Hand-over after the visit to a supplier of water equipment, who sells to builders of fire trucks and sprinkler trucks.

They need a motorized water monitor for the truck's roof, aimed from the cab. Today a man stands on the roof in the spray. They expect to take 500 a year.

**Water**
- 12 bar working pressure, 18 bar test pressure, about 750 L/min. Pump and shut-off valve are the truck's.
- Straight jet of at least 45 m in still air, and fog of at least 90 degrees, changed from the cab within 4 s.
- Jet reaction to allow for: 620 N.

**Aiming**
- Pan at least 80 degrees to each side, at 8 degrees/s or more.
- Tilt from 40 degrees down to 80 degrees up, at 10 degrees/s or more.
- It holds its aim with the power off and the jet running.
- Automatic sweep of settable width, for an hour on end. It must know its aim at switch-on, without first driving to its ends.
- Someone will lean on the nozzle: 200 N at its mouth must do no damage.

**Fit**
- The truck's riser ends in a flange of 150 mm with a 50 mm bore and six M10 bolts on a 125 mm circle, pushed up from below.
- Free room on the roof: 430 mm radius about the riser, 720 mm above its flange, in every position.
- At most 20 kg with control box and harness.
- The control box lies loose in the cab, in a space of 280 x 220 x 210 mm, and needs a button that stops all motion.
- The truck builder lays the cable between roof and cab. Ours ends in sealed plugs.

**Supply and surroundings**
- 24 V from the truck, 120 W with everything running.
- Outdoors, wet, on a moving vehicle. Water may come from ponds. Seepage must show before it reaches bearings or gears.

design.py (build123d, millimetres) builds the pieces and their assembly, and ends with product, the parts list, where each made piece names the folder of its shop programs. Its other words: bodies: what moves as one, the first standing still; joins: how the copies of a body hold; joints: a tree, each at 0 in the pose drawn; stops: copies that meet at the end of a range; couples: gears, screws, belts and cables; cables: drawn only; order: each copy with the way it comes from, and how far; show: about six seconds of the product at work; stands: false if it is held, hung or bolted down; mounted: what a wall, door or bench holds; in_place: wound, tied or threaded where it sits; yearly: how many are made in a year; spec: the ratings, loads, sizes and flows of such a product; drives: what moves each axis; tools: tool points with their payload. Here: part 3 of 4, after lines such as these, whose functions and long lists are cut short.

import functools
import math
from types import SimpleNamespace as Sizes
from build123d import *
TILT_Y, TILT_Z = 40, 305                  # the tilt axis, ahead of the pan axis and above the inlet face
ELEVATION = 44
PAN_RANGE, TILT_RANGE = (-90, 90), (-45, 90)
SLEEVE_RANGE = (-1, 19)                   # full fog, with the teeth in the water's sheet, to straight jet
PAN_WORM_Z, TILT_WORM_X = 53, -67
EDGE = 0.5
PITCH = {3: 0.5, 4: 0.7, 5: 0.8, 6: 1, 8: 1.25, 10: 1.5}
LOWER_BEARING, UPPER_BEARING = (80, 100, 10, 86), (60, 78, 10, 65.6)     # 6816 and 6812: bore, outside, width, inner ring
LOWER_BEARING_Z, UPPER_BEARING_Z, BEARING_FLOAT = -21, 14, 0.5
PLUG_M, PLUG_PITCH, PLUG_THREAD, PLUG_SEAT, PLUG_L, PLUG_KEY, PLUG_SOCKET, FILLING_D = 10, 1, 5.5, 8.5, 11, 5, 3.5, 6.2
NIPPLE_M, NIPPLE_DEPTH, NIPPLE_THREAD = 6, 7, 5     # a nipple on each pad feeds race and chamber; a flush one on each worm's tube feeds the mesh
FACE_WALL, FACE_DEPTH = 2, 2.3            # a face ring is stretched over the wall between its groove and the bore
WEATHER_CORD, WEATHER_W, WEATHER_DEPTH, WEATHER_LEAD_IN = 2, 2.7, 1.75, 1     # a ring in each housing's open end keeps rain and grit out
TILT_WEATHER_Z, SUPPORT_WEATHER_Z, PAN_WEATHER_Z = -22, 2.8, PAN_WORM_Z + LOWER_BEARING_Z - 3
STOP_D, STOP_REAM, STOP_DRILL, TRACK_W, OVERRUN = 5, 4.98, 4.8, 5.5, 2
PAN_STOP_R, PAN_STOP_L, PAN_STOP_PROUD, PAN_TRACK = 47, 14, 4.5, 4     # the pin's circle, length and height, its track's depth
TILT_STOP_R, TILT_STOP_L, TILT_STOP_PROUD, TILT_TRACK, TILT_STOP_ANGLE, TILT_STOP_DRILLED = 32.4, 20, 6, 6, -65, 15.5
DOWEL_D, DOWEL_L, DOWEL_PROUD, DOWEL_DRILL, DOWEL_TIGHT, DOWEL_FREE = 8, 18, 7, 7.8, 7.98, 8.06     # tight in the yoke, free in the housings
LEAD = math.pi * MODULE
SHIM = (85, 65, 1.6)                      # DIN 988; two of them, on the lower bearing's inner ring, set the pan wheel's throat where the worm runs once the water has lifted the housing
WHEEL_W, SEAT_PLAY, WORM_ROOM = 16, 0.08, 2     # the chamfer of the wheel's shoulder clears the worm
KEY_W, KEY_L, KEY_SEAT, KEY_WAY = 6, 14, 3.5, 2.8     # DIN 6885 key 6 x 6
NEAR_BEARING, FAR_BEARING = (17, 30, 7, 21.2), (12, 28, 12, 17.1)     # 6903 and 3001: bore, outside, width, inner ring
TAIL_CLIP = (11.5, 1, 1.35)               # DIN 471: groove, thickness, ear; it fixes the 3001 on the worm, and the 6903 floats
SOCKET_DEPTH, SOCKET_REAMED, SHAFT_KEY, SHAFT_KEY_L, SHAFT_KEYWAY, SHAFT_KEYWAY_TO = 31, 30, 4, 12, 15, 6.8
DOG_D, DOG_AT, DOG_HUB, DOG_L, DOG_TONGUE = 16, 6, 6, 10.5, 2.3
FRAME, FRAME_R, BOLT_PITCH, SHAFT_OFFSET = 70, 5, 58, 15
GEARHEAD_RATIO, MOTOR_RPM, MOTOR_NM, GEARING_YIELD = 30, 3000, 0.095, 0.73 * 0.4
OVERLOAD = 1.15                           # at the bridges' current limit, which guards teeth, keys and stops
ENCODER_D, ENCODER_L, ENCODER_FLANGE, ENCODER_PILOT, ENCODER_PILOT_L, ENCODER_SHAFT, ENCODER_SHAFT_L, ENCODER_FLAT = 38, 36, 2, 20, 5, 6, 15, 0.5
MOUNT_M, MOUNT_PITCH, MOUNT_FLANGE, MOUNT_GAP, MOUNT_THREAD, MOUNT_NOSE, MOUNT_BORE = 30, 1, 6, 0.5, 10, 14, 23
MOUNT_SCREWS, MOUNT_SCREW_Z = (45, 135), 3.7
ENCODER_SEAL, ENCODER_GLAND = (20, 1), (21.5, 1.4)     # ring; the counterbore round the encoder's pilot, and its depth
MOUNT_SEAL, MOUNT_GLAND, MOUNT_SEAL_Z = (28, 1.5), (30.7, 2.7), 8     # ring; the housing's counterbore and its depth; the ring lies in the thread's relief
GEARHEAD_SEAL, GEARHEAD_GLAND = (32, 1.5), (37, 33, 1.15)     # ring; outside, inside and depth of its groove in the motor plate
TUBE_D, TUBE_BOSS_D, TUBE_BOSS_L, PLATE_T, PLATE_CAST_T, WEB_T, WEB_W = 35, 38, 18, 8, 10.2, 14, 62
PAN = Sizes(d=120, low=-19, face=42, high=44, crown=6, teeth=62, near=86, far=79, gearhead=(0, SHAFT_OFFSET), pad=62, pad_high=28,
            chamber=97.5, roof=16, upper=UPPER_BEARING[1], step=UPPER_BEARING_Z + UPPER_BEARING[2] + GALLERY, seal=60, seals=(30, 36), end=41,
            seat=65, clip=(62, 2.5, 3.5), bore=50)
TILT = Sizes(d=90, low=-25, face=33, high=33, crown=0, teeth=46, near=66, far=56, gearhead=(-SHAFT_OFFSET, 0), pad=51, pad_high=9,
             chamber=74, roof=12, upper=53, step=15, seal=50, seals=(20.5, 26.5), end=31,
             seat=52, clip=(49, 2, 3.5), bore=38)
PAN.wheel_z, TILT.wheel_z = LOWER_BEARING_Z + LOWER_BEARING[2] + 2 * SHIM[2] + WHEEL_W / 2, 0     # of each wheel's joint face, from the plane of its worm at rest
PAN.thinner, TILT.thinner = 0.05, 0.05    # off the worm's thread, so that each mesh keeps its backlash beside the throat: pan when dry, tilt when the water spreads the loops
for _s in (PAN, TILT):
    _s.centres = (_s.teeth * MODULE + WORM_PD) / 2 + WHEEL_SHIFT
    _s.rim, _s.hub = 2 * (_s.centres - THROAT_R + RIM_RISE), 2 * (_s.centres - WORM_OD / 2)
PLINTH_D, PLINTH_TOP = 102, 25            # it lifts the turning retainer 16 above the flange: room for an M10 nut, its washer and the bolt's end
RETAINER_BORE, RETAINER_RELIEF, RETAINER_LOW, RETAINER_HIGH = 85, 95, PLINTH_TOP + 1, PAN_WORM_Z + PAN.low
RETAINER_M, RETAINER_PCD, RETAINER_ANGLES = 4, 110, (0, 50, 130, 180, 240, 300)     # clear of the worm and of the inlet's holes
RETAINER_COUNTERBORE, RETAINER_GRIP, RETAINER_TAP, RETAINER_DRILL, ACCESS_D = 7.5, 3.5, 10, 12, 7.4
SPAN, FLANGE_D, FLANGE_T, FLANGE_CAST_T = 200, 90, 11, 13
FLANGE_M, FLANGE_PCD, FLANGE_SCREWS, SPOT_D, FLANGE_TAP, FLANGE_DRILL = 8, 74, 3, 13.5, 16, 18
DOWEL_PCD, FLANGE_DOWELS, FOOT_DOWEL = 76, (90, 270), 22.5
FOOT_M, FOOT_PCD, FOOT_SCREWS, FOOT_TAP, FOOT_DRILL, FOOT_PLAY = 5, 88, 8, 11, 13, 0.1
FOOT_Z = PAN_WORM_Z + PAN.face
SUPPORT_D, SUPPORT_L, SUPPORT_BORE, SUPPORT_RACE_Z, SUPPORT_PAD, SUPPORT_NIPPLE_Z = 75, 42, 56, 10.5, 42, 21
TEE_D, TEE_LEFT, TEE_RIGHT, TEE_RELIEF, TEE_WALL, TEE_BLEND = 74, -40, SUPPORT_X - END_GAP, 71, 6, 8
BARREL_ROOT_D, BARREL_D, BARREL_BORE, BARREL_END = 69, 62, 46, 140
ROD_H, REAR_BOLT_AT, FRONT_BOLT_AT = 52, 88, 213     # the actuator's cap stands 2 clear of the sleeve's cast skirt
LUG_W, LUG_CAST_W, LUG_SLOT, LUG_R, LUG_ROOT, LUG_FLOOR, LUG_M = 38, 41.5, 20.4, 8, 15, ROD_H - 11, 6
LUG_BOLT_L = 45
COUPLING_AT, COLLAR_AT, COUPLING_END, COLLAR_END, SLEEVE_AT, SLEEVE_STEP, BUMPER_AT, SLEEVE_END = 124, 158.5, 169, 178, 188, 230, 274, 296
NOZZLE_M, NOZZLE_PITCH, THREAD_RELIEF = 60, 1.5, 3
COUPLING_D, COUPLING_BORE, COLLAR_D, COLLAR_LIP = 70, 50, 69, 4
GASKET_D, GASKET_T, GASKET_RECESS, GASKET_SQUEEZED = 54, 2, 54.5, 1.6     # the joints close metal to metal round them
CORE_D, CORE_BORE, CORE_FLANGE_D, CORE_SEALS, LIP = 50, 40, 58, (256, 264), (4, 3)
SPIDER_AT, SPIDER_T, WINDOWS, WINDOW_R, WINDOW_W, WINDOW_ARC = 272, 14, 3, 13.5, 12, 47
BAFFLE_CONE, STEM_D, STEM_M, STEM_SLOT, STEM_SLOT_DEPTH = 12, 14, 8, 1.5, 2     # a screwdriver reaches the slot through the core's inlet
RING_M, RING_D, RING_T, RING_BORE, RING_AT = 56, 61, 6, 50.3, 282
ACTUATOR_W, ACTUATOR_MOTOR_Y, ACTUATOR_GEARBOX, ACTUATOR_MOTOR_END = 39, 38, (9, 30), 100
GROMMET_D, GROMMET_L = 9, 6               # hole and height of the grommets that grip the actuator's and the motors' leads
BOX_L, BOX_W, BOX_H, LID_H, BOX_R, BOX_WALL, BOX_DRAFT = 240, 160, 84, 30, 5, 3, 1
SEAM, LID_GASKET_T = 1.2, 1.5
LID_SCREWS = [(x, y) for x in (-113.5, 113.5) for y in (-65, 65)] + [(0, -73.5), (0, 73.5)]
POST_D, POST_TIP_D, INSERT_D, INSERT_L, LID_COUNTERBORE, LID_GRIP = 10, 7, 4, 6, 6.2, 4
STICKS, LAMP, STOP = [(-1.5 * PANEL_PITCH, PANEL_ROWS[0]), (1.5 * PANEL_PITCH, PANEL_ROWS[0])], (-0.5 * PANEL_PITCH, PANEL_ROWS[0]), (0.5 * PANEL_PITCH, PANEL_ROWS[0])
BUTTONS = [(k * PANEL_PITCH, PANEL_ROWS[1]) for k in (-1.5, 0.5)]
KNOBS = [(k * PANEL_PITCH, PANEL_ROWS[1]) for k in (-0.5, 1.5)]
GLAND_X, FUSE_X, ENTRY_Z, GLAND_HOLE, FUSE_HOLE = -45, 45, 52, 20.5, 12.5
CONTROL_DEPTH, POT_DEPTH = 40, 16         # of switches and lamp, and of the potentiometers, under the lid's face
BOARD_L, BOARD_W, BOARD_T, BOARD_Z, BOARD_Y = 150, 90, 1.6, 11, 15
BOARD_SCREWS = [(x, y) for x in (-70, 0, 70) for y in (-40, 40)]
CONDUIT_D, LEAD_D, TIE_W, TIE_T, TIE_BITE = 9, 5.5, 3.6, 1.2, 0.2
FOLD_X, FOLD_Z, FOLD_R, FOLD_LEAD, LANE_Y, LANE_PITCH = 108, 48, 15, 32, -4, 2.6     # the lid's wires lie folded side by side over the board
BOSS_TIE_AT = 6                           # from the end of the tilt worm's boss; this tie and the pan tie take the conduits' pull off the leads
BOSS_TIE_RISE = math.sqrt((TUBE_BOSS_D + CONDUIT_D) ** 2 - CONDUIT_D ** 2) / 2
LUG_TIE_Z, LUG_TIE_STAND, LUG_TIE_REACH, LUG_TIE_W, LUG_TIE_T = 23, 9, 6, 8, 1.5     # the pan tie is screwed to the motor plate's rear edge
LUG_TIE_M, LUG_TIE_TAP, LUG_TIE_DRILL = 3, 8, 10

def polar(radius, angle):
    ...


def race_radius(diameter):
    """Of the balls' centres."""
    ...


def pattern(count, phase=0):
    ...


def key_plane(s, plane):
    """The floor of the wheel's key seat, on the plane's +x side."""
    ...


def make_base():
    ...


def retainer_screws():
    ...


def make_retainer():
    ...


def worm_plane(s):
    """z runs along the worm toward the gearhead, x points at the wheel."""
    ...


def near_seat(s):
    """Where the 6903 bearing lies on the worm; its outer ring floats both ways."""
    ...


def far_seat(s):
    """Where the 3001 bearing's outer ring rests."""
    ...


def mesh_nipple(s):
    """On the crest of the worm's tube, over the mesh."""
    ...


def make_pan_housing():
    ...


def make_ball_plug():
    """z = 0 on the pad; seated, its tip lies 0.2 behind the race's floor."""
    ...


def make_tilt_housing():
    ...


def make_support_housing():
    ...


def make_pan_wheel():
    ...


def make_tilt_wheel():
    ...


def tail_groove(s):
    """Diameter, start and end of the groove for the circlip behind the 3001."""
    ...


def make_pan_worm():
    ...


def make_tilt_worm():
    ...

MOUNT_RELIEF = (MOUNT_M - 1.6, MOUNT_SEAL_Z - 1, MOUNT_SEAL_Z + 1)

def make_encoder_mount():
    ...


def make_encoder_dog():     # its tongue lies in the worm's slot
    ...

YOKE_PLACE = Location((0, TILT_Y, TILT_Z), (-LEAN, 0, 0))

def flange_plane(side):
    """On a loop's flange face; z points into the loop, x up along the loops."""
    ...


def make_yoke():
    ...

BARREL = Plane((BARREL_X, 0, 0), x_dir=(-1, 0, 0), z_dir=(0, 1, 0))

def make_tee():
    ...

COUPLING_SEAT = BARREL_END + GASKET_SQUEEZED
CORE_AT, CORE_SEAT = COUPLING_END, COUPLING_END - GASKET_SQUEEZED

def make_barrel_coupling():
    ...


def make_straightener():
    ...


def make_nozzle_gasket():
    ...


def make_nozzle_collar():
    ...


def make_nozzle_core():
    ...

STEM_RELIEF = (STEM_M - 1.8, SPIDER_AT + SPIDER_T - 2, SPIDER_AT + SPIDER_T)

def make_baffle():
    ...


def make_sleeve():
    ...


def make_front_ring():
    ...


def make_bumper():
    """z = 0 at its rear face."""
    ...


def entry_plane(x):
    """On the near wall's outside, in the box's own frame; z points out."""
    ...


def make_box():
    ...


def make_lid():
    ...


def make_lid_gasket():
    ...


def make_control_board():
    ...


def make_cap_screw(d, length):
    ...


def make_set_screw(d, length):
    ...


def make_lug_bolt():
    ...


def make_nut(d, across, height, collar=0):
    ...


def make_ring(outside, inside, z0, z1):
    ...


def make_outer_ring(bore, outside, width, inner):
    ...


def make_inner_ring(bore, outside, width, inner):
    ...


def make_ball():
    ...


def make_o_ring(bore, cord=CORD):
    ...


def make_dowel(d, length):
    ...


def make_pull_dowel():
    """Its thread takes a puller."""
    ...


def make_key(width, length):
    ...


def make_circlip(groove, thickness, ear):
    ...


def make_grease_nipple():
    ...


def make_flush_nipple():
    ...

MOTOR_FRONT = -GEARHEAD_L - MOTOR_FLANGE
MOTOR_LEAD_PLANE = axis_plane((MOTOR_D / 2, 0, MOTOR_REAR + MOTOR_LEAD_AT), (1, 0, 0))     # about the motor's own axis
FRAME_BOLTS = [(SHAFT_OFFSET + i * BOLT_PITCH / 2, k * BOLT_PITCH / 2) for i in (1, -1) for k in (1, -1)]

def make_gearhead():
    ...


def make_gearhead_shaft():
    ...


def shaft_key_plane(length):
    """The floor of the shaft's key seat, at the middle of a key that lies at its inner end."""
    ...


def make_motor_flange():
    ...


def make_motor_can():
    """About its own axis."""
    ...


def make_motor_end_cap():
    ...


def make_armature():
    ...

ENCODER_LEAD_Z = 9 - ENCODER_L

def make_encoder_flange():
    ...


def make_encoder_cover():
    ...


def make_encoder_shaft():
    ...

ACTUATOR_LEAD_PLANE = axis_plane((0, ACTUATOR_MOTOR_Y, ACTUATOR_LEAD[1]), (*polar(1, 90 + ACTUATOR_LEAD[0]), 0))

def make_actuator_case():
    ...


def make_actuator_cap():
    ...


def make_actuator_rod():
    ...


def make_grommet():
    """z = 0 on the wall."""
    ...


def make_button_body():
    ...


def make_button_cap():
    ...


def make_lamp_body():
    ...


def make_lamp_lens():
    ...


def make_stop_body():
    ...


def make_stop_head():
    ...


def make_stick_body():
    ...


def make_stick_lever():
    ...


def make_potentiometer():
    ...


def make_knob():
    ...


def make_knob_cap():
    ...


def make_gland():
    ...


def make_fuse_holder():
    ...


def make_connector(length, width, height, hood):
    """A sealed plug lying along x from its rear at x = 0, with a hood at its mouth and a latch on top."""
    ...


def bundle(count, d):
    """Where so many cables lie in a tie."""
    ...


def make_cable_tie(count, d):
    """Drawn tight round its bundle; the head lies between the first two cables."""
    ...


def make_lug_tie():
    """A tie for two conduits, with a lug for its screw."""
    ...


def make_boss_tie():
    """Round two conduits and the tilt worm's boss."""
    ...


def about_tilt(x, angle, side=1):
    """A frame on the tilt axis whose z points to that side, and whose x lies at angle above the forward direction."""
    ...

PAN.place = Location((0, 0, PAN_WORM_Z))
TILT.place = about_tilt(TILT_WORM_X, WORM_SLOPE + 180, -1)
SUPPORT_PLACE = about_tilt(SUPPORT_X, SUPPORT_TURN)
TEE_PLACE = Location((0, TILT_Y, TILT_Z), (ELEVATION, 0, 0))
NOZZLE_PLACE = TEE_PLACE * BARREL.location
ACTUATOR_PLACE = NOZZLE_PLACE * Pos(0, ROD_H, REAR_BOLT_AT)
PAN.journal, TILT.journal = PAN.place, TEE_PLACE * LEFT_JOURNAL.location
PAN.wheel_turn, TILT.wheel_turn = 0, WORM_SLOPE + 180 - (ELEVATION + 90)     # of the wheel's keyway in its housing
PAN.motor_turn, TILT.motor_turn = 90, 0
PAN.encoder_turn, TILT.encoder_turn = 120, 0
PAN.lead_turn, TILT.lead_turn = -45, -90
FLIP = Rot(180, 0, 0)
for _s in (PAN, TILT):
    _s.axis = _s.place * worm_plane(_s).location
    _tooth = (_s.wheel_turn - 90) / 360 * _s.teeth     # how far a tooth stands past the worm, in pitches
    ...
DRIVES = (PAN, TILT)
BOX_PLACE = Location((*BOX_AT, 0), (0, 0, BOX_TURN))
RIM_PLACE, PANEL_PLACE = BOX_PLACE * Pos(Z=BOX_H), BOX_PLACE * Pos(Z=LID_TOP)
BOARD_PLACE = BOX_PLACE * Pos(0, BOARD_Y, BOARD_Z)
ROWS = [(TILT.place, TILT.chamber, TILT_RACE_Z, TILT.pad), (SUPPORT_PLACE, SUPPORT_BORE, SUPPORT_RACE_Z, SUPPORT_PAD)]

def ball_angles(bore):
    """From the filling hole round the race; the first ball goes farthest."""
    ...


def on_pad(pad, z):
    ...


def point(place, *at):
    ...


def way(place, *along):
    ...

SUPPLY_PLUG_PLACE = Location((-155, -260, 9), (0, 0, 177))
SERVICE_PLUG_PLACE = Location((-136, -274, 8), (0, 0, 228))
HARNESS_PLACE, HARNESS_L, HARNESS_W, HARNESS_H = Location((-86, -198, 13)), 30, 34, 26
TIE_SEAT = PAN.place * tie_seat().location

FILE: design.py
# Ties: the body, the place, the way of the cables, the side of the tie's head, how many cables it binds and how thick they are
TIES = {"Encoder tie": ("yoke", point(TILT.place, BOSS_TIE_AT - TILT.far, TILT.centres + BOSS_TIE_RISE, 0), way(TILT.place, 1, 0, 0), way(TILT.place, 0, 1, 0), 2, CONDUIT_D),
        "Pan tie": ("yoke", point(TIE_SEAT, 0, -LUG_TIE_REACH, LUG_TIE_STAND), way(TIE_SEAT, 0, 1, 0), way(TIE_SEAT, 0, 0, 1), 2, CONDUIT_D),
        "Motor tie": ("yoke", (-5, -110, 192), (1, -0.3, -0.8), (0.2, 1, -0.1), 3, CONDUIT_D),
        "Harness tie": ("base", (0, -213, 40), (-1, -1, -0.2), (1, -1, 1), 5, CONDUIT_D), "Coil tie": ("base", (-38, -243, 30), (-1, -0.55, -0.2), (0.3, -1, 0.6), 5, CONDUIT_D),
        "Lead tie": ("base", (-126, -190, 10), (1, -0.35, 0), (0, 0, 1), 4, LEAD_D)}
# Sockets on the control board: the middle of their pins, how many, and the pitch (JST VH, XH and PH). Only sockets with the same pin-out take the same plug
VH, XH, PH = 3.96, 2.5, 2
WIRE_D = {VH: 2.6, XH: 1.6, PH: 1.4}
SWITCH_WIRES = ("red", "black", "yellow", "blue", "green")
KNOB_WIRES = ("red", "yellow", "black")     # 5 V, wiper and ground: a potentiometer's wiper is its middle terminal
EMPTY_WAYS = {"stop": 1}                  # its last way is empty, and sets its plug apart from the supply's
SOCKETS = {"supply": (-58, -37, 2, VH), "stop": (-41, -37, 3, VH), "drives": (-21, -37, 6, VH), "encoders": (22, -37, 4, XH), "service": (48, -37, 6, XH),
           "nozzle stick": (-56, 38, 3, XH), "lamp": (-42, 38, 2, PH), "pan sweep": (-29, 38, 2, XH), "pan knob": (-15, 38, 3, PH),
           "tilt sweep": (13, 38, 2, XH), "tilt knob": (27, 38, 3, PH), "aiming stick": (48, 38, 5, XH)}


def cable(d, *stops, finish="black plastic"):
    """Stops are (body, point) or (body, point, direction); without a direction the cable runs on from the last stop to the next."""
    through = []
    for k, (body, at, *heading) in enumerate(stops):
        here, before, after = (Vector(stops[i][1]) for i in (k, max(k - 1, 0), min(k + 1, len(stops) - 1)))
        along = Vector(heading[0]) if heading else sum(((b - a).normalized() for a, b in ((before, here), (here, after)) if a != b), Vector())
        through.append([body, list(at), [round(v, 3) for v in along.normalized()]])
    return {"d": d, "finish": finish, "through": through}


def on(body, *points):
    return [(body, at) for at in points]


def leaves(body, place, z=0, sense=1):
    return body, point(place, 0, 0, z), way(place, 0, 0, sense)


def tie_place(name):
    _, at, along, head, *_ = TIES[name]
    return Plane(at, x_dir=Vector(head).cross(Vector(along)), z_dir=along).location


def tied(name, k):
    """A cable runs straight from one edge of its tie to the other."""
    body, *_, count, d = TIES[name]
    return [leaves(body, tie_place(name) * Pos(*bundle(count, d)[k]), side * TIE_W / 2) for side in (-1, 1)]


def coiled(k):
    return tied("Harness tie", k) + tied("Coil tie", k)


def socket(name, sense=-1, pin=None):
    """On the board: the middle of a socket, or one of its pins."""
    x, y, pins, pitch = SOCKETS[name]
    return leaves("base", BOARD_PLACE * Pos(x if pin is None else x + (pin - (pins - 1) / 2) * pitch, y), BOARD_T, sense)


def into_plug(y, z):
    return "base", point(HARNESS_PLACE, 0, y, z), (1, 0, 0)


def out_of_gland(x, y):
    place = RIM_PLACE * entry_plane(GLAND_X).location * Pos(x, y)
    return [leaves("base", place, z) for z in (-12, 28)]


def supply_core(y):
    """Where a core leaves the supply lead's sheath, inside the gland."""
    return leaves("base", RIM_PLACE * entry_plane(GLAND_X).location * Pos(-3.3, y), -12, -1)


def panel_wires(*units):
    """One wire from each terminal of the lid's units to its pin. Each is over 300 long, so that the lid lies beside the box while its plugs are mated."""
    wires = []
    for (x, y), name, depth in units:
        socket_x, _, ways, pitch = SOCKETS[name]
        pins = ways - EMPTY_WAYS.get(name, 0)
        way_out = -math.copysign(1, x + socket_x)
        end = way_out * FOLD_X
        fold = [(x + way_out * FOLD_LEAD, FOLD_R), (end - way_out * FOLD_R, FOLD_R), (end, 0), (end - way_out * FOLD_R, -FOLD_R), (socket_x + way_out * FOLD_LEAD, -FOLD_R)]
        for pin, colour in zip(range(pins), KNOB_WIRES if (x, y) in KNOBS else SWITCH_WIRES):
            lane = LANE_Y + len(wires) * LANE_PITCH
            terminal = leaves("base", PANEL_PLACE * Pos(x, y + 3 * (pin - (pins - 1) / 2)), -depth, -1)
            wires.append(cable(WIRE_D[pitch], terminal, *on("base", *[point(BOX_PLACE, at, lane, FOLD_Z + z) for at, z in fold]), socket(name, pin=pin), finish=colour + " plastic"))
    return wires


def encoder_lead(s):
    return leaves("yoke", s.mount * Pos(-ENCODER_D / 2 - 4, 0, ENCODER_LEAD_Z) * Rot(Y=-30))


def motor_lead(s):
    return leaves("yoke", s.can * MOTOR_LEAD_PLANE.location, GROMMET_L)


GROMMET_PLACE = ACTUATOR_PLACE * ACTUATOR_LEAD_PLANE.offset(ACTUATOR_W / 2).location
FUSE_REAR = RIM_PLACE * entry_plane(FUSE_X).location
SOCKET_REAR = HARNESS_PLACE * Pos(X=2 * HARNESS_L)
# Slack: the actuator's loop is 310 long and needs 250 at full depression. From the Motor tie to the coil there is 330, and from the Pan tie 405; at the ends of pan they need 305 and 370
HARNESS = [
    cable(CONDUIT_D, leaves("barrel", GROMMET_PLACE, GROMMET_L),
          *on("yoke", (43, 12, 476), (29, -21, 493), (-1, -26, 515), (-38, -10, 512), (-59, 8, 480), (-62, 40, 413)), *tied("Encoder tie", 0),
          *on("yoke", (-60, -12, 357), (-48, -56, 313), (-33, -86, 277), (-25, -95, 229)), *tied("Motor tie", 1),
          *on("yoke", (29, -105, 171), (81, -102, 71), (83, -130, 32), (74, -167, 28), (44, -197, 46)), *coiled(1),
          *on("base", (-90, -287, 30), (-128, -266, 38), (-127, -226, 32)), into_plug(-10, 5)),
    cable(CONDUIT_D, encoder_lead(TILT), *tied("Encoder tie", 1), *on("yoke", (-72, -12, 358), (-62, -55, 316), (-46, -92, 277), (-31, -103, 229)), *tied("Motor tie", 2),
          *on("yoke", (20, -117, 171), (40, -113, 104), (64, -106, 30), (58, -142, 8), (23, -191, 44)), *coiled(2),
          *on("base", (-103, -281, 25), (-139, -258, 32), (-133, -218, 35)), into_plug(0, 5)),
    cable(CONDUIT_D, motor_lead(TILT), *tied("Motor tie", 0),
          *on("yoke", (13, -108, 164), (27, -89, 112), (42, -80, 30), (39, -115, 9), (12, -174, 46)), *coiled(3),
          *on("base", (-102, -264, 29), (-132, -241, 26), (-126, -203, 24)), into_plug(10, 5)),
    cable(CONDUIT_D, motor_lead(PAN), *on("yoke", (183, 10, 123), (129, 13, 126), (96, 12, 112)), *tied("Pan tie", 0),
          *on("yoke", (91, 0, 15), (88, -53, 10), (69, -99, 80), (61, -135, 113), (52, -167, 105), (34, -193, 46)), *coiled(0),
          *on("base", (-77, -275, 12), (-104, -271, 13), (-124, -243, 19), (-117, -216, 17)), into_plug(-5, -5)),
    cable(CONDUIT_D, encoder_lead(PAN), *on("yoke", (-85, 43, 88), (-40, 56, 94), (8, 56, 116), (54, 33, 126)), *tied("Pan tie", 1),
          *on("yoke", (76, -4, 24), (72, -53, 15), (59, -102, 106), (46, -134, 129), (33, -162, 118), (19, -182, 48)), *coiled(4),
          *on("base", (-74, -263, 19), (-117, -267, 23), (-142, -239, 19), (-132, -206, 17)), into_plug(5, -5)),
]
BOX_LEADS = [
    cable(LEAD_D, *out_of_gland(-3.3, 0), *on("base", (-226, -126, 40), (-211, -158, 22), (-174, -178, 10)), *tied("Lead tie", 2),
          *on("base", (-98, -216, 5), (-104, -250, 6)), ("base", point(SUPPLY_PLUG_PLACE, 0, 0, 0), way(SUPPLY_PLUG_PLACE, 1, 0, 0))),
    cable(LEAD_D, socket("drives", 1), *out_of_gland(3, 0), *on("base", (-220, -122, 42), (-203, -153, 24), (-168, -170, 12)), *tied("Lead tie", 0),
          *on("base", (-80, -170, 4), (-28, -162, 5), (-4, -182, 9)), ("base", point(SOCKET_REAR, 0, -6, 0), (-1, 0, 0))),
    cable(4, socket("encoders", 1), *out_of_gland(-0.3, 4.4), *on("base", (-223, -124, 48), (-206, -156, 30), (-170, -175, 17)), *tied("Lead tie", 1),
          *on("base", (-80, -173, 12), (-28, -164, 13), (-11, -178, 14)), ("base", point(SOCKET_REAR, 0, 6, 0), (-1, 0, 0))),
    cable(3, socket("service", 1), *out_of_gland(-0.3, -4.4), *on("base", (-223, -124, 36), (-208, -156, 16), (-172, -175, 5)), *tied("Lead tie", 3),
          *on("base", (-102, -215, 3), (-116, -250, 2)), ("base", point(SERVICE_PLUG_PLACE, 0, 0, 0), way(SERVICE_PLUG_PLACE, 1, 0, 0))),
    cable(2.6, supply_core(1.3), ("base", point(BOX_PLACE, 0, -28, ENTRY_Z + 8)), leaves("base", FUSE_REAR * Pos(-2, 0), -30), finish="red plastic"),
    cable(2.6, leaves("base", FUSE_REAR * Pos(2, 0), -30, -1), ("base", point(BOX_PLACE, 0, -14, ENTRY_Z - 4)), socket("supply", pin=0), finish="red plastic"),
    cable(2.6, supply_core(-1.3), socket("supply", pin=1)),
    *panel_wires((BUTTONS[0], "pan sweep", CONTROL_DEPTH), (BUTTONS[1], "tilt sweep", CONTROL_DEPTH), (KNOBS[0], "pan knob", POT_DEPTH), (KNOBS[1], "tilt knob", POT_DEPTH),
                 (LAMP, "lamp", CONTROL_DEPTH), (STICKS[0], "nozzle stick", CONTROL_DEPTH), (STICKS[1], "aiming stick", CONTROL_DEPTH), (STOP, "stop", CONTROL_DEPTH)),
]

if __name__ == "__main__":
    ball, small_seal, gasket = make_ball(), make_o_ring(44.5), make_nozzle_gasket()
    cap_screw, set_screw, nut, shared = (functools.cache(f) for f in (make_cap_screw, make_set_screw, make_nut, lambda f: f()))
    assembly = Compound(children=[
        Location() * make_base(),  # Base-1
        Pos(Z=PAN_WEATHER_Z) * make_o_ring(81, WEATHER_CORD),  # Pan weather ring-1
        Location() * make_retainer(),  # Retainer-1
        *[Pos(*at, RETAINER_HIGH - RETAINER_GRIP) * FLIP * cap_screw(RETAINER_M, 12) for at in retainer_screws()],  # Retainer screw
        PAN.place * Pos(Z=LOWER_BEARING_Z) * make_outer_ring(*LOWER_BEARING),  # Lower bearing outer ring-1
        PAN.place * Pos(Z=LOWER_BEARING_Z) * make_inner_ring(*LOWER_BEARING),  # Lower bearing inner ring-1
        PAN.place * Pos(Z=UPPER_BEARING_Z) * make_outer_ring(*UPPER_BEARING),  # Upper bearing outer ring-1
        PAN.place * Pos(Z=UPPER_BEARING_Z) * make_inner_ring(*UPPER_BEARING),  # Upper bearing inner ring-1
        *[PAN.journal * Pos(Z=PAN.wheel_z - WHEEL_W / 2 - k * SHIM[2]) * make_ring(*SHIM[:2], 0, SHIM[2]) for k in (2, 1)],  # Wheel shim
        *[PAN.journal * Pos(Z=PAN.wheel_z) * side * shared(make_pan_wheel) for side in (FLIP, Location())],  # Pan wheel
        *[TILT.journal * side * shared(make_tilt_wheel) for side in (FLIP, Location())],  # Tilt wheel
        *[s.journal * key_plane(s, Plane.XY).location * make_key(KEY_W, KEY_L) for s in DRIVES],  # Wheel key

        PAN.journal * Pos(Z=PAN.wheel_z + WHEEL_W / 2) * make_circlip(*PAN.clip),  # Pan circlip-1
        TILT.journal * Pos(Z=WHEEL_W / 2) * make_circlip(*TILT.clip),  # Tilt circlip-1
        Pos(0, PAN_STOP_R, PLINTH_TOP + PAN_STOP_PROUD - PAN_STOP_L) * make_dowel(STOP_D, PAN_STOP_L),  # Pan stop pin-1
        TEE_PLACE * Pos(TEE_RIGHT + TILT_STOP_PROUD - TILT_STOP_L, *polar(TILT_STOP_R, TILT_STOP_ANGLE)) * Rot(Y=90) * make_dowel(STOP_D, TILT_STOP_L),  # Tilt stop pin-1
        *[PAN.journal * Pos(Z=z) * make_o_ring(54.5) for z in PAN.seals],  # Pan O-ring
        *[TEE_PLACE * Pos(X=side * (z - TILT_WORM_X)) * Rot(Y=90) * small_seal for side in (-1, 1) for z in TILT.seals],  # Tilt O-ring
        TILT.journal * Pos(Z=TILT_WEATHER_Z) * make_o_ring(70, WEATHER_CORD),  # Tilt weather ring-1
        SUPPORT_PLACE * Pos(Z=SUPPORT_WEATHER_Z) * make_o_ring(52, WEATHER_CORD),  # Support weather ring-1
        PAN.place * make_pan_housing(),  # Pan housing-1
        PAN.place * Pos(Z=PAN.face - FACE_DEPTH / 2) * make_o_ring(PAN.seal + 2 * FACE_WALL - 1),  # Foot O-ring-1
        YOKE_PLACE * make_yoke(),  # Yoke-1
        *[PAN.place * Pos(*polar(FOOT_PCD / 2, a), PAN.roof) * FLIP * cap_screw(FOOT_M, 35) for a in pattern(FOOT_SCREWS)],  # Foot screw
        Pos(*polar(FOOT_PCD / 2, FOOT_DOWEL), FOOT_Z - DOWEL_PROUD + DOWEL_L) * FLIP * shared(make_pull_dowel),  # Foot dowel-1
        TILT.place * make_tilt_housing(),  # Tilt housing-1
        SUPPORT_PLACE * make_support_housing(),  # Support housing-1
        *[about_tilt(side * (SPAN - FACE_DEPTH) / 2, 0) * make_o_ring(TILT.seal + 2 * FACE_WALL - 1) for side in (-1, 1)],  # Flange O-ring
        *[YOKE_PLACE * flange_plane(side).location * Pos(*polar(DOWEL_PCD / 2, a), -DOWEL_PROUD) * shared(make_pull_dowel) for side in (-1, 1) for a in FLANGE_DOWELS],  # Flange dowel
        *[YOKE_PLACE * flange_plane(side).location * Pos(*polar(FLANGE_PCD / 2, a), FLANGE_T) * cap_screw(FLANGE_M, 25) for side in (-1, 1) for a in pattern(FLANGE_SCREWS)],  # Flange screw
        *[place * Pos(*polar(race_radius(bore), a - 90), z) * ball for place, bore, z, _ in ROWS for a in ball_angles(bore)],  # Ball
        *[place * on_pad(pad, z) * shared(make_ball_plug) for place, _, z, pad in ROWS],  # Ball plug
        *[place * on_pad(pad, z) * shared(make_grease_nipple) for place, pad, z in ((PAN.place, PAN.pad, 0), (TILT.place, TILT.pad, 0), (SUPPORT_PLACE, SUPPORT_PAD, SUPPORT_NIPPLE_Z))],  # Grease nipple
        *[s.place * mesh_nipple(s).location * shared(make_flush_nipple) for s in DRIVES],  # Mesh nipple
        PAN.worm * make_pan_worm(),  # Pan worm-1
        TILT.worm * make_tilt_worm(),  # Tilt worm-1
        *[s.axis * Pos(Z=near_seat(s)) * make_outer_ring(*NEAR_BEARING) for s in DRIVES],  # Drive bearing outer ring
        *[s.axis * Pos(Z=near_seat(s)) * make_inner_ring(*NEAR_BEARING) for s in DRIVES],  # Drive bearing inner ring
        *[s.axis * Pos(Z=far_seat(s) - FAR_BEARING[2]) * make_outer_ring(*FAR_BEARING) for s in DRIVES],  # Tail bearing outer ring
        *[s.axis * Pos(Z=far_seat(s) - FAR_BEARING[2]) * make_inner_ring(*FAR_BEARING) for s in DRIVES],  # Tail bearing inner ring
        *[s.worm * Pos(Z=tail_groove(s)[2] - TAIL_CLIP[1]) * make_circlip(*TAIL_CLIP) for s in DRIVES],  # Tail circlip
        *[s.axis * Pos(Z=s.near - GEARHEAD_GLAND[2] / 2) * make_o_ring(*GEARHEAD_SEAL) for s in DRIVES],  # Gearhead O-ring
        *[s.motor * shared(make_gearhead) for s in DRIVES],  # Gearhead
        *[s.shaft * shared(make_gearhead_shaft) for s in DRIVES],  # Gearhead shaft
        *[s.shaft * shaft_key_plane(SHAFT_KEY_L).location * make_key(SHAFT_KEY, SHAFT_KEY_L) for s in DRIVES],  # Shaft key
        *[s.motor * shared(make_motor_flange) for s in DRIVES],  # Motor flange
        *[s.can * shared(make_motor_can) for s in DRIVES],  # Motor stator
        *[s.can * MOTOR_LEAD_PLANE.location * shared(make_grommet) for s in DRIVES],  # Motor grommet
        *[s.motor * shared(make_motor_end_cap) for s in DRIVES],  # Motor end cap
        *[s.motor * shared(make_armature) for s in DRIVES],  # Motor rotor
        *[s.motor * Pos(*at, MOTOR_FRONT) * FLIP * cap_screw(5, 65) for s in DRIVES for at in FRAME_BOLTS],  # Motor bolt
        *[s.motor * Pos(*at, PLATE_T) * nut(5, 8, 4.7, 1.5) for s in DRIVES for at in FRAME_BOLTS],  # Motor nut
        *[s.mount * shared(make_encoder_mount) for s in DRIVES],  # Encoder mount
        *[s.mount * Pos(Z=MOUNT_SEAL_Z) * make_o_ring(*MOUNT_SEAL) for s in DRIVES],  # Mount O-ring
        *[s.mount * Pos(Z=ENCODER_GLAND[1] / 2) * make_o_ring(*ENCODER_SEAL) for s in DRIVES],  # Encoder O-ring
        *[s.mount * Rot(Z=a) * Pos(ENCODER_PILOT / 2 - 0.02 + 8, 0, MOUNT_SCREW_Z) * Rot(Y=90) * set_screw(3, 8) for s in DRIVES for a in MOUNT_SCREWS],  # Encoder set screw
        *[s.mount * shared(make_encoder_flange) for s in DRIVES],  # Encoder flange
        *[s.mount * shared(make_encoder_cover) for s in DRIVES],  # Encoder cover
        *[s.encoder_shaft * shared(make_encoder_shaft) for s in DRIVES],  # Encoder shaft
        *[s.encoder_shaft * Pos(Z=DOG_AT) * shared(make_encoder_dog) for s in DRIVES],  # Encoder dog
        *[s.encoder_shaft * Pos(0, ENCODER_SHAFT / 2 - ENCODER_FLAT + 4, DOG_AT + DOG_HUB / 2) * Rot(X=-90) * set_screw(3, 4) for s in DRIVES],  # Dog set screw
        TEE_PLACE * make_tee(),  # Tee-1
        *[NOZZLE_PLACE * Pos(Z=z - (GASKET_T - GASKET_SQUEEZED) / 2) * gasket for z in (BARREL_END, CORE_SEAT)],  # Nozzle gasket
        NOZZLE_PLACE * make_barrel_coupling(),  # Barrel coupling-1
        NOZZLE_PLACE * Pos(Z=COUPLING_SEAT) * make_straightener(),  # Straightener-1
        NOZZLE_PLACE * make_nozzle_core(),  # Nozzle core-1
        NOZZLE_PLACE * make_nozzle_collar(),  # Nozzle collar-1
        *[NOZZLE_PLACE * Pos(Z=z) * small_seal for z in CORE_SEALS],  # Sleeve O-ring
        NOZZLE_PLACE * make_baffle(),  # Baffle-1
        NOZZLE_PLACE * make_sleeve(),  # Sleeve-1
        NOZZLE_PLACE * Pos(Z=BUMPER_AT) * make_bumper(),  # Bumper-1
        NOZZLE_PLACE * make_front_ring(),  # Front ring-1
        ACTUATOR_PLACE * make_actuator_case(),  # Actuator case-1
        ACTUATOR_PLACE * make_actuator_cap(),  # Actuator cap-1
        GROMMET_PLACE * make_grommet(),  # Actuator grommet-1
        ACTUATOR_PLACE * make_actuator_rod(),  # Actuator rod-1
        *[NOZZLE_PLACE * Pos(-LUG_W / 2, ROD_H, z) * Rot(Y=-90) * shared(make_lug_bolt) for z in (REAR_BOLT_AT, FRONT_BOLT_AT)],  # Lug bolt
        *[NOZZLE_PLACE * Pos(LUG_W / 2, ROD_H, z) * Rot(Y=90) * nut(LUG_M, 10, 5.2, 1.8) for z in (REAR_BOLT_AT, FRONT_BOLT_AT)],  # Lug nut
        RIM_PLACE * make_box(),  # Box-1
        RIM_PLACE * Pos(Z=(SEAM - LID_GASKET_T) / 2) * make_lid_gasket(),  # Lid gasket-1
        RIM_PLACE * Pos(Z=SEAM) * FLIP * make_lid(),  # Lid-1
        *[place * make_ring(INSERT_D, 3, -INSERT_L, 0) for place in [RIM_PLACE * Pos(*at, SEAM) for at in LID_SCREWS] + [BOARD_PLACE * Pos(*at) for at in BOARD_SCREWS]],  # Insert
        *[RIM_PLACE * Pos(*at, SEAM + LID_GRIP) * cap_screw(3, 10) for at in LID_SCREWS],  # Lid screw
        BOARD_PLACE * make_control_board(),  # Control board-1
        *[BOARD_PLACE * Pos(*at, BOARD_T) * cap_screw(3, 6) for at in BOARD_SCREWS],  # Board screw
        PANEL_PLACE * Pos(*STICKS[0]) * make_stick_body(),  # Nozzle stick-1
        PANEL_PLACE * Pos(*STICKS[0]) * make_stick_lever(),  # Nozzle stick lever-1
        PANEL_PLACE * Pos(*STICKS[1]) * make_stick_body(),  # Aiming stick-1
        PANEL_PLACE * Pos(*STICKS[1]) * make_stick_lever(),  # Aiming stick lever-1
        PANEL_PLACE * Pos(*LAMP) * make_lamp_body(),  # Power lamp-1
        PANEL_PLACE * Pos(*LAMP) * make_lamp_lens(),  # Lamp lens-1
        PANEL_PLACE * Pos(*STOP) * make_stop_body(),  # Emergency stop-1
        PANEL_PLACE * Pos(*STOP) * make_stop_head(),  # Emergency stop head-1
        *[PANEL_PLACE * Pos(*at) * shared(make_button_body) for at in BUTTONS],  # Sweep button
        *[PANEL_PLACE * Pos(*at) * shared(make_button_cap) for at in BUTTONS],  # Sweep button cap
        *[PANEL_PLACE * Pos(*at, -BOX_WALL) * FLIP * nut(22, 27, 6) for at in (*STICKS, LAMP, STOP, *BUTTONS)],  # Panel nut
        *[PANEL_PLACE * Pos(*at) * shared(make_potentiometer) for at in KNOBS],  # Potentiometer
        *[PANEL_PLACE * Pos(*at) * nut(9, 12, 2.2) for at in KNOBS],  # Potentiometer nut
        *[PANEL_PLACE * Pos(*at) * shared(make_knob) for at in KNOBS],  # Knob
        *[PANEL_PLACE * Pos(*at) * shared(make_knob_cap) for at in KNOBS],  # Knob cap
        RIM_PLACE * entry_plane(GLAND_X).location * make_gland(),  # Cable gland-1
        RIM_PLACE * entry_plane(GLAND_X).location * Pos(Z=-BOX_WALL) * FLIP * nut(20, 26, 6),  # Gland nut-1
        RIM_PLACE * entry_plane(FUSE_X).location * make_fuse_holder(),  # Fuse holder-1
        RIM_PLACE * entry_plane(FUSE_X).location * Pos(Z=-BOX_WALL) * FLIP * nut(12, 15, 4),  # Fuse holder nut-1
        SUPPLY_PLUG_PLACE * make_connector(38, 18, 18, 14),  # Supply plug-1
        SERVICE_PLUG_PLACE * make_connector(32, 26, 16, 12),  # Service plug-1
        HARNESS_PLACE * make_connector(HARNESS_L, HARNESS_W, HARNESS_H, 8),  # Harness plug-1
        SOCKET_REAR * Rot(Z=180) * make_connector(HARNESS_L, HARNESS_W, HARNESS_H, 16),  # Harness socket-1
        tie_place("Encoder tie") * make_boss_tie(),  # Encoder tie-1
        tie_place("Pan tie") * make_lug_tie(),  # Pan tie-1
        TIE_SEAT * Pos(Z=LUG_TIE_T) * cap_screw(LUG_TIE_M, 8),  # Tie screw-1
        tie_place("Motor tie") * make_cable_tie(*TIES["Motor tie"][-2:]),  # Motor tie-1
        tie_place("Harness tie") * make_cable_tie(*TIES["Harness tie"][-2:]),  # Harness tie-1
        tie_place("Coil tie") * make_cable_tie(*TIES["Coil tie"][-2:]),  # Coil tie-1
        tie_place("Lead tie") * make_cable_tie(*TIES["Lead tie"][-2:]),  # Lead tie-1
    ])


# ================================================================ the product
WHITE, BLACK, STAINLESS, GREY = "#f1efe8 paint", "black plastic", "stainless steel", "#d8d6d0 plastic"
GEARMOTOR = "brushed DC motor Z3D30-24GN 24 V 30 W 3000 rpm with suppression capacitor and gearbox 3GN30K 30:1"
ENCODER = "absolute multi-turn rotary encoder 38 mm, 5 V, 1024 steps x 64 turns, no battery, RS-485, sealed shaft 6 mm, IP67"
ACTUATOR = "linear actuator 24 V 500 N, stroke 20 mm, 7 mm/s, with self-locking lead screw and end switches, IP66"
LOWER, UPPER = "stainless deep-groove ball bearing S6816-2RS 80 x 100 x 10", "stainless deep-groove ball bearing S6812-2RS 60 x 78 x 10"
NEAR, FAR = "stainless deep-groove ball bearing S6903-2RS 17 x 30 x 7", "stainless double-row angular contact ball bearing S3001-2RS 12 x 28 x 12"
RACE_STEEL = "hardened stainless steel 440C"
BALLS = [len(ball_angles(row[1])) for row in ROWS]
U, V = way(NOZZLE_PLACE, 0, 0, 1), way(NOZZLE_PLACE, 0, 1, 0)     # along the barrel, and square to it
UP, DOWN, RIGHT, LEFT = [0, 0, 1], [0, 0, -1], [1, 0, 0], [-1, 0, 0]


def made(name, material, finish, **more):
    return {name: {"folder": name.lower().replace(" ", "_"), "material": material, "finish": finish, **more}}


def bought(name, what, finish=None, grams=None, material=None, **more):
    given = {"finish": finish, "grams": grams, "material": material}
    return {name: {"bought": what, **{k: v for k, v in given.items() if v}, **more}}


def thread(male, d, pitch, z0, z1, place=Location()):
    return {"male": male, "d": d, "pitch": pitch, "from": point(place, 0, 0, z0), "to": point(place, 0, 0, z1)}


def plug_thread(row):
    *_, z, pad = row
    return thread(False, PLUG_M, PLUG_PITCH, 0, -PLUG_THREAD - 1.5 * PLUG_PITCH, on_pad(pad, z))


def copies(name, first, last=None):
    return [f"{name}-{k}" for k in range(first, (last or first) + 1)]


def each(k, *names):
    return [f"{name}-{k}" for name in names]


def put(names, along, travel):
    return {"put": [names] if isinstance(names, str) else names, "from": list(along), "travel": travel}


def back(along):
    return [-v for v in along]


def ball_steps(k):
    """Feeds row k through its filling hole, and plugs the hole."""
    place, bore, z, *_ = ROWS[k]
    out = way(place, 0, -1, 0)
    steps = [{**put(f"Ball-{sum(BALLS[:k]) + i + 1}", out, 40), **({"turn": {"at": point(place, 0, 0, z), "axis": way(place, 0, 0, 1), "angle": round(-a, 3)}} if a else {})}
             for i, a in enumerate(ball_angles(bore))]
    return steps + [put(f"Ball plug-{k + 1}", out, 40)]


def wheel_steps(k, s, name):
    along = way(s.journal, 0, 0, 1)
    return [put(f"Wheel key-{k}", way(s.journal, 1, 0, 0), 15), *[put(half, along, 60) for half in copies(f"{name} wheel", 1, 2)], put(f"{name} circlip-1", along, 50)]


def drive_steps(k, s, name):
    """The worm is screwed in past its wheel; bearings, encoder and gearmotor follow. Each nut slides onto its land, and its bolt is driven into it."""
    head, tail = way(s.axis, 0, 0, 1), way(s.axis, 0, 0, -1)
    bolts = range(4 * k - 3, 4 * k + 1)
    across = Vector(way(s.place, 0, 1, 0))
    sides = [across * math.copysign(1, across.dot(Vector(way(s.motor, x - SHAFT_OFFSET, y, 0)))) for x, y in FRAME_BOLTS]
    return [{**put(f"{name} worm-1", head, 170), "lead": LEAD, "at": point(s.axis, 0, 0, 0)},
            put(each(k, "Drive bearing outer ring", "Drive bearing inner ring"), head, 20), put(each(k, "Tail bearing outer ring", "Tail bearing inner ring"), tail, 30),
            put(f"Tail circlip-{k}", tail, 25), {"group": f"{name} mount", "steps": [{"put": each(k, "Encoder mount")}, put(f"Mount O-ring-{k}", head, 20)]},
            put(f"@{name} mount", tail, 25), put(f"Encoder O-ring-{k}", tail, 10), put(f"Gearhead O-ring-{k}", head, 10), put(f"Mesh nipple-{k}", way(s.place, 0, 1, 0), 10),
            {"group": f"{name} encoder", "steps": [{"put": each(k, "Encoder flange", "Encoder cover", "Encoder shaft")}, put(f"Encoder dog-{k}", head, 20),
                                                   put(f"Dog set screw-{k}", way(s.encoder_shaft, 0, 1, 0), 10)]},
            put(f"@{name} encoder", tail, 30),
            *[put(f"Encoder set screw-{2 * k - 1 + i}", way(s.mount, *polar(1, a), 0), 12) for i, a in enumerate(MOUNT_SCREWS)],
            {"group": f"{name} gearmotor", "steps": [{"put": each(k, "Gearhead", "Gearhead shaft", "Motor flange", "Motor stator", "Motor grommet", "Motor end cap", "Motor rotor")},
                                                     put(f"Shaft key-{k}", way(s.shaft, 1, 0, 0), 10)]},
            put(f"@{name} gearmotor", head, 40), put([f"Motor bolt-{i}" for i in bolts], head, 70),
            *[{**put(f"Motor nut-{i}", side, 15), "aside": {f"Motor bolt-{i}": [9 * v for v in head]}} for i, side in zip(bolts, sides)]]


def drive_bodies(k, name):
    return {f"{name} worm": [f"{name.title()} worm-1", *each(k, "Drive bearing inner ring", "Tail bearing inner ring", "Tail circlip", "Gearhead shaft", "Shaft key", "Encoder shaft", "Encoder dog", "Dog set screw")],
            f"{name} rotor": [f"Motor rotor-{k}"]}


def drive_joints(s, name):
    along = way(s.axis, 0, 0, 1)
    return [{"name": f"{name} worm", "type": "hinge", "on": "yoke", "moves": f"{name} worm", "at": point(s.axis, 0, 0, 0), "axis": along},
            {"name": f"{name} rotor", "type": "hinge", "on": "yoke", "moves": f"{name} rotor", "at": point(s.motor, SHAFT_OFFSET, 0, MOTOR_FRONT), "axis": along}]


def drive_couples(k, s, name):
    return [{"follows": f"{name} worm", "drive": name, "ratio": -s.teeth, "between": [f"{name.title()} worm-1", f"{name.title()} wheel-1"]},
            {"follows": f"{name} rotor", "drive": f"{name} worm", "ratio": GEARHEAD_RATIO, "between": each(k, "Motor rotor", "Gearhead shaft"), "unit": True}]


def drive(k, s, name):
    ratio = GEARHEAD_RATIO * s.teeth
    rated = MOTOR_NM * ratio * GEARING_YIELD
    return {"joint": name, "by": each(k, "Motor stator", "Motor rotor"), "rated": round(rated), "peak": round(OVERLOAD * rated), "speed": round(6 * MOTOR_RPM / ratio, 1)}


PANEL_UNITS = [each(1, "Nozzle stick", "Nozzle stick lever"), each(1, "Aiming stick", "Aiming stick lever"), each(1, "Power lamp", "Lamp lens"),
               each(1, "Emergency stop", "Emergency stop head"), each(1, "Sweep button", "Sweep button cap"), each(2, "Sweep button", "Sweep button cap")]
RETAINER_SCREWS = copies("Retainer screw", 1, len(RETAINER_ANGLES))
THREAD_LOCKED = [*zip(copies("Ball plug", 1, 2), each(1, "Tilt housing", "Support housing")), *zip(copies("Encoder mount", 1, 2), each(1, "Pan housing", "Tilt housing")),
                 *[(screw, "Yoke-1") for screw in copies("Foot screw", 1, FOOT_SCREWS)], *[(screw, "Pan housing-1") for screw in (*RETAINER_SCREWS, "Tie screw-1")],
                 *zip(copies("Flange screw", 1, 2 * FLANGE_SCREWS), ["Tilt housing-1"] * FLANGE_SCREWS + ["Support housing-1"] * FLANGE_SCREWS),
                 *[(f"Encoder set screw-{k}", f"Encoder mount-{(k + 1) // 2}") for k in range(1, 5)], *zip(copies("Dog set screw", 1, 2), copies("Encoder dog", 1, 2)),
                 ("Barrel coupling-1", "Tee-1"), ("Baffle-1", "Nozzle core-1"), ("Front ring-1", "Sleeve-1")]
WALL_OUT = way(FUSE_REAR, 0, 0, 1)
MOUNT_THREAD_AT = worm_plane(PAN).location, worm_plane(TILT).location

product = {
    "name": "Electric fire water monitor for trucks",
    "yearly": 500,
    "pieces": {     # The A356 castings come from the foundry heat treated to T6, and are pressure tested to 18 bar before they are coated; neither has a step of its own
        **made("Base", "stainless steel 304", STAINLESS),
        **made("Retainer", "aluminium 6061-T6", WHITE),
        **made("Pan housing", "aluminium A356", WHITE, threads=[thread(False, MOUNT_M, MOUNT_PITCH, MOUNT_GLAND[1] - PAN.far, -PAN.far + MOUNT_THREAD + 1, MOUNT_THREAD_AT[0])]),
        **made("Tilt housing", "aluminium A356", WHITE, threads=[thread(False, MOUNT_M, MOUNT_PITCH, MOUNT_GLAND[1] - TILT.far, -TILT.far + MOUNT_THREAD + 1, MOUNT_THREAD_AT[1]), plug_thread(ROWS[0])]),
        **made("Support housing", "aluminium A356", WHITE, threads=[plug_thread(ROWS[1])]),
        **made("Ball plug", "aluminium 6061-T6", "black anodised", threads=[thread(True, PLUG_M, PLUG_PITCH, 0, -PLUG_THREAD)]),
        **made("Yoke", "aluminium A356", WHITE),
        **made("Tee", "aluminium A356", WHITE, threads=[thread(True, NOZZLE_M, NOZZLE_PITCH, COUPLING_AT - 2 + THREAD_RELIEF, BARREL_END, BARREL.location)]),
        **made("Pan wheel", "phosphor bronze", "bronze"),
        **made("Tilt wheel", "phosphor bronze", "bronze"),
        **made("Pan worm", "alloy steel 42CrMo4", "phosphated steel"),
        **made("Tilt worm", "alloy steel 42CrMo4", "phosphated steel"),
        **made("Encoder mount", "aluminium 6061-T6", WHITE, threads=[thread(True, MOUNT_M, MOUNT_PITCH, MOUNT_RELIEF[2], MOUNT_FLANGE + MOUNT_GAP + MOUNT_THREAD)]),
        **made("Encoder dog", "aluminium 6061-T6", "aluminium"),
        **made("Barrel coupling", "aluminium 6061-T6", WHITE, threads=[thread(False, NOZZLE_M, NOZZLE_PITCH, COUPLING_AT, BARREL_END - THREAD_RELIEF),
                                                                       thread(True, NOZZLE_M, NOZZLE_PITCH, COLLAR_AT - EDGE + THREAD_RELIEF, COUPLING_END)]),
        **made("Straightener", "PA12", "white plastic"),
        **made("Nozzle gasket", "rubber EPDM", "black rubber"),
        **made("Nozzle collar", "aluminium 6061-T6", "black anodised", threads=[thread(False, NOZZLE_M, NOZZLE_PITCH, COLLAR_AT, COLLAR_END - COLLAR_LIP - 2 - THREAD_RELIEF)]),
        **made("Nozzle core", "aluminium 6061-T6", "black anodised", threads=[thread(False, STEM_M, PITCH[STEM_M], SPIDER_AT, SPIDER_AT + SPIDER_T)]),
        **made("Baffle", "stainless steel 303", "polished stainless steel", threads=[thread(True, STEM_M, PITCH[STEM_M], SPIDER_AT, STEM_RELIEF[1])]),
        **made("Sleeve", "aluminium A356", WHITE, threads=[thread(False, RING_M, NOZZLE_PITCH, RING_AT + THREAD_RELIEF, SLEEVE_END)]),
        **made("Front ring", "aluminium 6061-T6", "aluminium", threads=[thread(True, RING_M, NOZZLE_PITCH, RING_AT, SLEEVE_END)]),
        **made("Bumper", "rubber EPDM", "black rubber"),
        **made("Box", "ABS", GREY),
        **made("Lid", "ABS", GREY),
        **made("Lid gasket", "silicone", "white silicone"),
        **made("Control board", "FR4", "green"),
        **bought("Wheel key", "parallel key DIN 6885 A 6 x 6 x 14", "steel", material="steel"),
        **bought("Wheel shim", "shim ring DIN 988 65 x 85 x 1.6, A2", STAINLESS, material="stainless steel 304"),
        **bought("Shaft key", "parallel key DIN 6885 A 4 x 4 x 12", "steel", material="steel"),
        **bought("Pan circlip", "circlip DIN 471 65 x 2.5", "blackened steel", material="spring steel", flexible=True),
        **bought("Tilt circlip", "circlip DIN 471 52 x 2", "blackened steel", material="spring steel", flexible=True),
        **bought("Tail circlip", "circlip DIN 471 12 x 1", "blackened steel", material="spring steel", flexible=True),
        **{name: piece for joint in ("Foot", "Flange")
           for name, piece in bought(f"{joint} dowel", "dowel pin ISO 8735 8 x 18, hardened stainless C1", STAINLESS, material="hardened stainless steel 420").items()},
        **bought("Pan stop pin", "dowel pin ISO 8734 5 x 14, hardened stainless C1", STAINLESS, material="hardened stainless steel 420"),
        **bought("Tilt stop pin", "dowel pin ISO 8734 5 x 20, hardened stainless C1", STAINLESS, material="hardened stainless steel 420"),
        **{name: piece for seal, size in (("Pan O-ring", "54.5x3"), ("Tilt O-ring", "44.5x3"), ("Sleeve O-ring", "44.5x3"), ("Foot O-ring", "63x3"), ("Flange O-ring", "53x3"),
                                          ("Pan weather ring", "81x2"), ("Tilt weather ring", "70x2"), ("Support weather ring", "52x2"),
                                          ("Encoder O-ring", "20x1"), ("Mount O-ring", "28x1.5"), ("Gearhead O-ring", "32x1.5"))
           for name, piece in bought(seal, f"ORING {size}", material="rubber NBR").items()},
        **bought("Foot screw", "ISO4762 M5x35", STAINLESS), **bought("Flange screw", "ISO4762 M8x25", STAINLESS), **bought("Retainer screw", "ISO4762 M4x12", STAINLESS),
        **bought("Tie screw", "ISO4762 M3x8", STAINLESS),
        **bought("Ball", "polyamide-imide bearing ball 6 mm", "#8a6d2f plastic", 0.16, "PAI"),
        **bought("Lower bearing outer ring", LOWER, STAINLESS, 100, RACE_STEEL), **bought("Lower bearing inner ring", LOWER, STAINLESS, 55, RACE_STEEL),
        **bought("Upper bearing outer ring", UPPER, STAINLESS, 70, RACE_STEEL), **bought("Upper bearing inner ring", UPPER, STAINLESS, 38, RACE_STEEL),
        **bought("Grease nipple", "grease nipple DIN 71412 A M6 x 1", "brass", material="brass", threads=[thread(True, NIPPLE_M, 1, 0, -NIPPLE_THREAD)]),
        **bought("Mesh nipple", "flush grease nipple DIN 3405 A M6 x 1, A2", STAINLESS, material="stainless steel 303", threads=[thread(True, NIPPLE_M, 1, 0, -NIPPLE_THREAD)]),
        **bought("Drive bearing outer ring", NEAR, STAINLESS, 12, RACE_STEEL), **bought("Drive bearing inner ring", NEAR, STAINLESS, 6, RACE_STEEL),
        **bought("Tail bearing outer ring", FAR, STAINLESS, 22, RACE_STEEL), **bought("Tail bearing inner ring", FAR, STAINLESS, 10, RACE_STEEL),
        **bought("Gearhead", GEARMOTOR, "#3b3c42 paint", 400), **bought("Gearhead shaft", GEARMOTOR, "steel", 90), **bought("Motor flange", GEARMOTOR, "aluminium", 80),
        **bought("Motor stator", GEARMOTOR, "#3b3c42 paint", 480), **bought("Motor end cap", GEARMOTOR, "aluminium", 70), **bought("Motor rotor", GEARMOTOR, "copper", 330),
        **bought("Motor grommet", GEARMOTOR, BLACK, 1),
        **bought("Motor bolt", "ISO4762 M5x65", "blackened steel"), **bought("Motor nut", "ISO7040 M5", "blackened steel"),
        **bought("Encoder set screw", "ISO4026 M3x8", STAINLESS), **bought("Dog set screw", "ISO4026 M3x4", STAINLESS),
        **bought("Encoder flange", ENCODER, "aluminium", 25), **bought("Encoder cover", ENCODER, BLACK, 70), **bought("Encoder shaft", ENCODER, STAINLESS, 15),
        **bought("Actuator case", ACTUATOR, "aluminium", 600), **bought("Actuator cap", ACTUATOR, BLACK, 6), **bought("Actuator grommet", ACTUATOR, BLACK, 1),
        **bought("Actuator rod", ACTUATOR, "aluminium", 55),
        **bought("Lug bolt", "hexagon flange bolt DIN 6921 M6 x 45", "blackened steel", material="steel", threads=[thread(True, LUG_M, PITCH[LUG_M], 18 - LUG_BOLT_L, -LUG_BOLT_L)]),
        **bought("Lug nut", "ISO7040 M6", "blackened steel"),
        **bought("Insert", "INSERT M3x6"), **bought("Lid screw", "ISO4762 M3x10", "blackened steel"), **bought("Board screw", "ISO4762 M3x6"),
        **{name: piece for body, head, what, finishes, grams in (
            ("Nozzle stick", "Nozzle stick lever", "two-way joystick switch 22 mm, spring return, 24 V 5 A", (BLACK, "black rubber"), 45),
            ("Aiming stick", "Aiming stick lever", "four-way joystick switch 22 mm, spring return, 24 V 5 A", (BLACK, "black rubber"), 60),
            ("Power lamp", "Lamp lens", "indicator lamp 22 mm, amber LED, 24 V 20 mA", (BLACK, "#f09a14 plastic"), 15),
            ("Emergency stop", "Emergency stop head", "emergency stop switch 22 mm, 40 mm head, twist release, normally closed, 24 V 10 A", ("#e8a020 plastic", "#d02a34 plastic"), 45),
            ("Sweep button", "Sweep button cap", "push button switch 22 mm, green, 24 V 5 A", ("aluminium", "#10975a plastic"), 35))
           for name, piece in (bought(body, what, finishes[0], grams, threads=[thread(True, 22, 1, 0, -15)]) | bought(head, what, finishes[1], 10)).items()},
        **bought("Panel nut", "panel nut M22 x 1", BLACK, 3, "PA6", threads=[thread(False, 22, 1, 0, 6)]),
        **bought("Potentiometer", "potentiometer RV24 10 kohm 0.5 W", "zinc steel", 25, threads=[thread(True, 9, 0.75, -BOX_WALL, 5)]),
        **bought("Potentiometer nut", "panel nut M9 x 0.75", "zinc steel", 1, threads=[thread(False, 9, 0.75, 0, 2.2)]),
        **bought("Knob", "fluted knob MF-A03 for a 6 mm shaft", BLACK, 7), **bought("Knob cap", "fluted knob MF-A03 for a 6 mm shaft", "aluminium", 1),
        **bought("Cable gland", "cable gland M20 x 1.5 with a seal for four cables", "white plastic", 12, "PA6", threads=[thread(True, 20, 1.5, 0, -11)]),
        **bought("Gland nut", "lock nut M20 x 1.5", "white plastic", 3, "PA6", threads=[thread(False, 20, 1.5, 0, 6)]),
        **bought("Fuse holder", "panel fuse holder 5 x 20 with slow fuse 6.3 A", BLACK, 8, threads=[thread(True, 12, 1, 0, -11)]),
        **bought("Fuse holder nut", "panel nut M12 x 1", BLACK, 1, "PA6", threads=[thread(False, 12, 1, 0, 4)]),

        **bought("Supply plug", "sealed plug, 2 poles, 24 V 14 A, keyed", BLACK, 10), **bought("Service plug", "sealed plug, 6 poles, keyed", BLACK, 14),
        **bought("Harness plug", "sealed connector pair, 16 poles, 24 V 14 A, keyed", BLACK, 30), **bought("Harness socket", "sealed connector pair, 16 poles, 24 V 14 A, keyed", BLACK, 30),
        **{name: piece for tie in TIES for name, piece in bought(tie, "cable tie 3.6 mm" + " with a screw lug" * (tie == "Pan tie"), "white plastic", 1, "PA6").items()},
    },
    "bodies": {
        "base": ["Base-1"],
        "yoke": [*each(1, "Pan housing", "Yoke", "Tilt housing", "Support housing", "Foot O-ring", "Foot dowel", "Encoder tie", "Pan tie", "Tie screw", "Motor tie",
                       "Retainer", "Lower bearing outer ring", "Upper bearing outer ring"), *RETAINER_SCREWS, *copies("Flange dowel", 1, 4),
                 *copies("Foot screw", 1, FOOT_SCREWS), *copies("Flange screw", 1, 2 * FLANGE_SCREWS), *copies("Ball", 1, sum(BALLS)), *copies("Ball plug", 1, 2),
                 *copies("Grease nipple", 1, 3), *copies("Motor bolt", 1, 8), *copies("Motor nut", 1, 8), *copies("Encoder set screw", 1, 4),
                 *[name for k in (1, 2) for name in each(k, "Flange O-ring", "Drive bearing outer ring", "Tail bearing outer ring", "Gearhead", "Motor flange", "Motor stator", "Motor grommet",
                                                         "Motor end cap", "Encoder mount", "Encoder flange", "Encoder cover", "Mesh nipple", "Encoder O-ring", "Mount O-ring", "Gearhead O-ring")]],
        "barrel": [*each(1, "Tee", "Tilt circlip", "Barrel coupling", "Straightener", "Nozzle core", "Nozzle collar", "Baffle", "Actuator case", "Actuator cap",
                         "Actuator grommet", "Lug bolt", "Lug nut", "Tilt stop pin", "Tilt weather ring", "Support weather ring"), "Wheel key-2", *copies("Tilt wheel", 1, 2),
                   *copies("Tilt O-ring", 1, 4), *copies("Nozzle gasket", 1, 2), *copies("Sleeve O-ring", 1, 2)],
        "sleeve": [*each(1, "Sleeve", "Bumper", "Front ring", "Actuator rod"), *each(2, "Lug bolt", "Lug nut")],
        **drive_bodies(1, "pan"), **drive_bodies(2, "tilt"),
    },
    "joins": [["Pan stop pin-1", "Base-1", "press"], ["Tilt stop pin-1", "Tee-1", "press"],
              *[[dowel, "Yoke-1", "press"] for dowel in ("Foot dowel-1", *copies("Flange dowel", 1, 4))], ["Encoder tie-1", "Tilt housing-1", "tie"],
              *[[f"{end} bearing inner ring-1", "Base-1", "press"] for end in ("Lower", "Upper")],
              *[[f"{end} bearing inner ring-{k}", f"{name} worm-1", "press"] for k, name in ((1, "Pan"), (2, "Tilt")) for end in ("Drive", "Tail")],
              *[[name, "Actuator case-1", "press"] for name in each(1, "Actuator cap", "Actuator grommet")],     # they come fitted to the actuator
              *[[*each(k, "Motor grommet", "Motor stator"), "press"] for k in (1, 2)],     # and these to the motors
              *[[f"Insert-{k}", "Box-1", "press"] for k in range(1, 13)],     # knurled, and melted in with a hot tip
              *[[f"Knob-{k}", f"Potentiometer-{k}", "press"] for k in (1, 2)],     # held by the knob's own grub screw
              *[[screwed, host, "glue"] for screwed, host in THREAD_LOCKED]],     # screwed in with medium thread lock, and undone with hand tools
    "joints": [
        {"name": "pan", "type": "hinge", "on": "base", "moves": "yoke", "at": [0, 0, PAN_WORM_Z], "axis": UP, "range": list(PAN_RANGE)},
        {"name": "tilt", "type": "hinge", "on": "yoke", "moves": "barrel", "at": [0, TILT_Y, TILT_Z], "axis": RIGHT, "range": [end - ELEVATION for end in TILT_RANGE]},
        {"name": "spray", "type": "slide", "on": "barrel", "moves": "sleeve", "at": point(NOZZLE_PLACE, 0, 0, SLEEVE_STEP), "axis": U, "range": list(SLEEVE_RANGE)},
        *drive_joints(PAN, "pan"), *drive_joints(TILT, "tilt"),
    ],
    "stops": [{"joint": "spray", "at": end, "between": ["Actuator rod-1", other]} for end, other in zip(SLEEVE_RANGE, each(1, "Actuator case", "Actuator cap"))],
    "couples": [*drive_couples(1, PAN, "pan"), *drive_couples(2, TILT, "tilt")],
    "drives": [drive(1, PAN, "pan"), drive(2, TILT, "tilt"), {"joint": "spray", "by": ["Actuator case-1", "Actuator rod-1"], "rated": 500, "peak": 750, "speed": 7}],
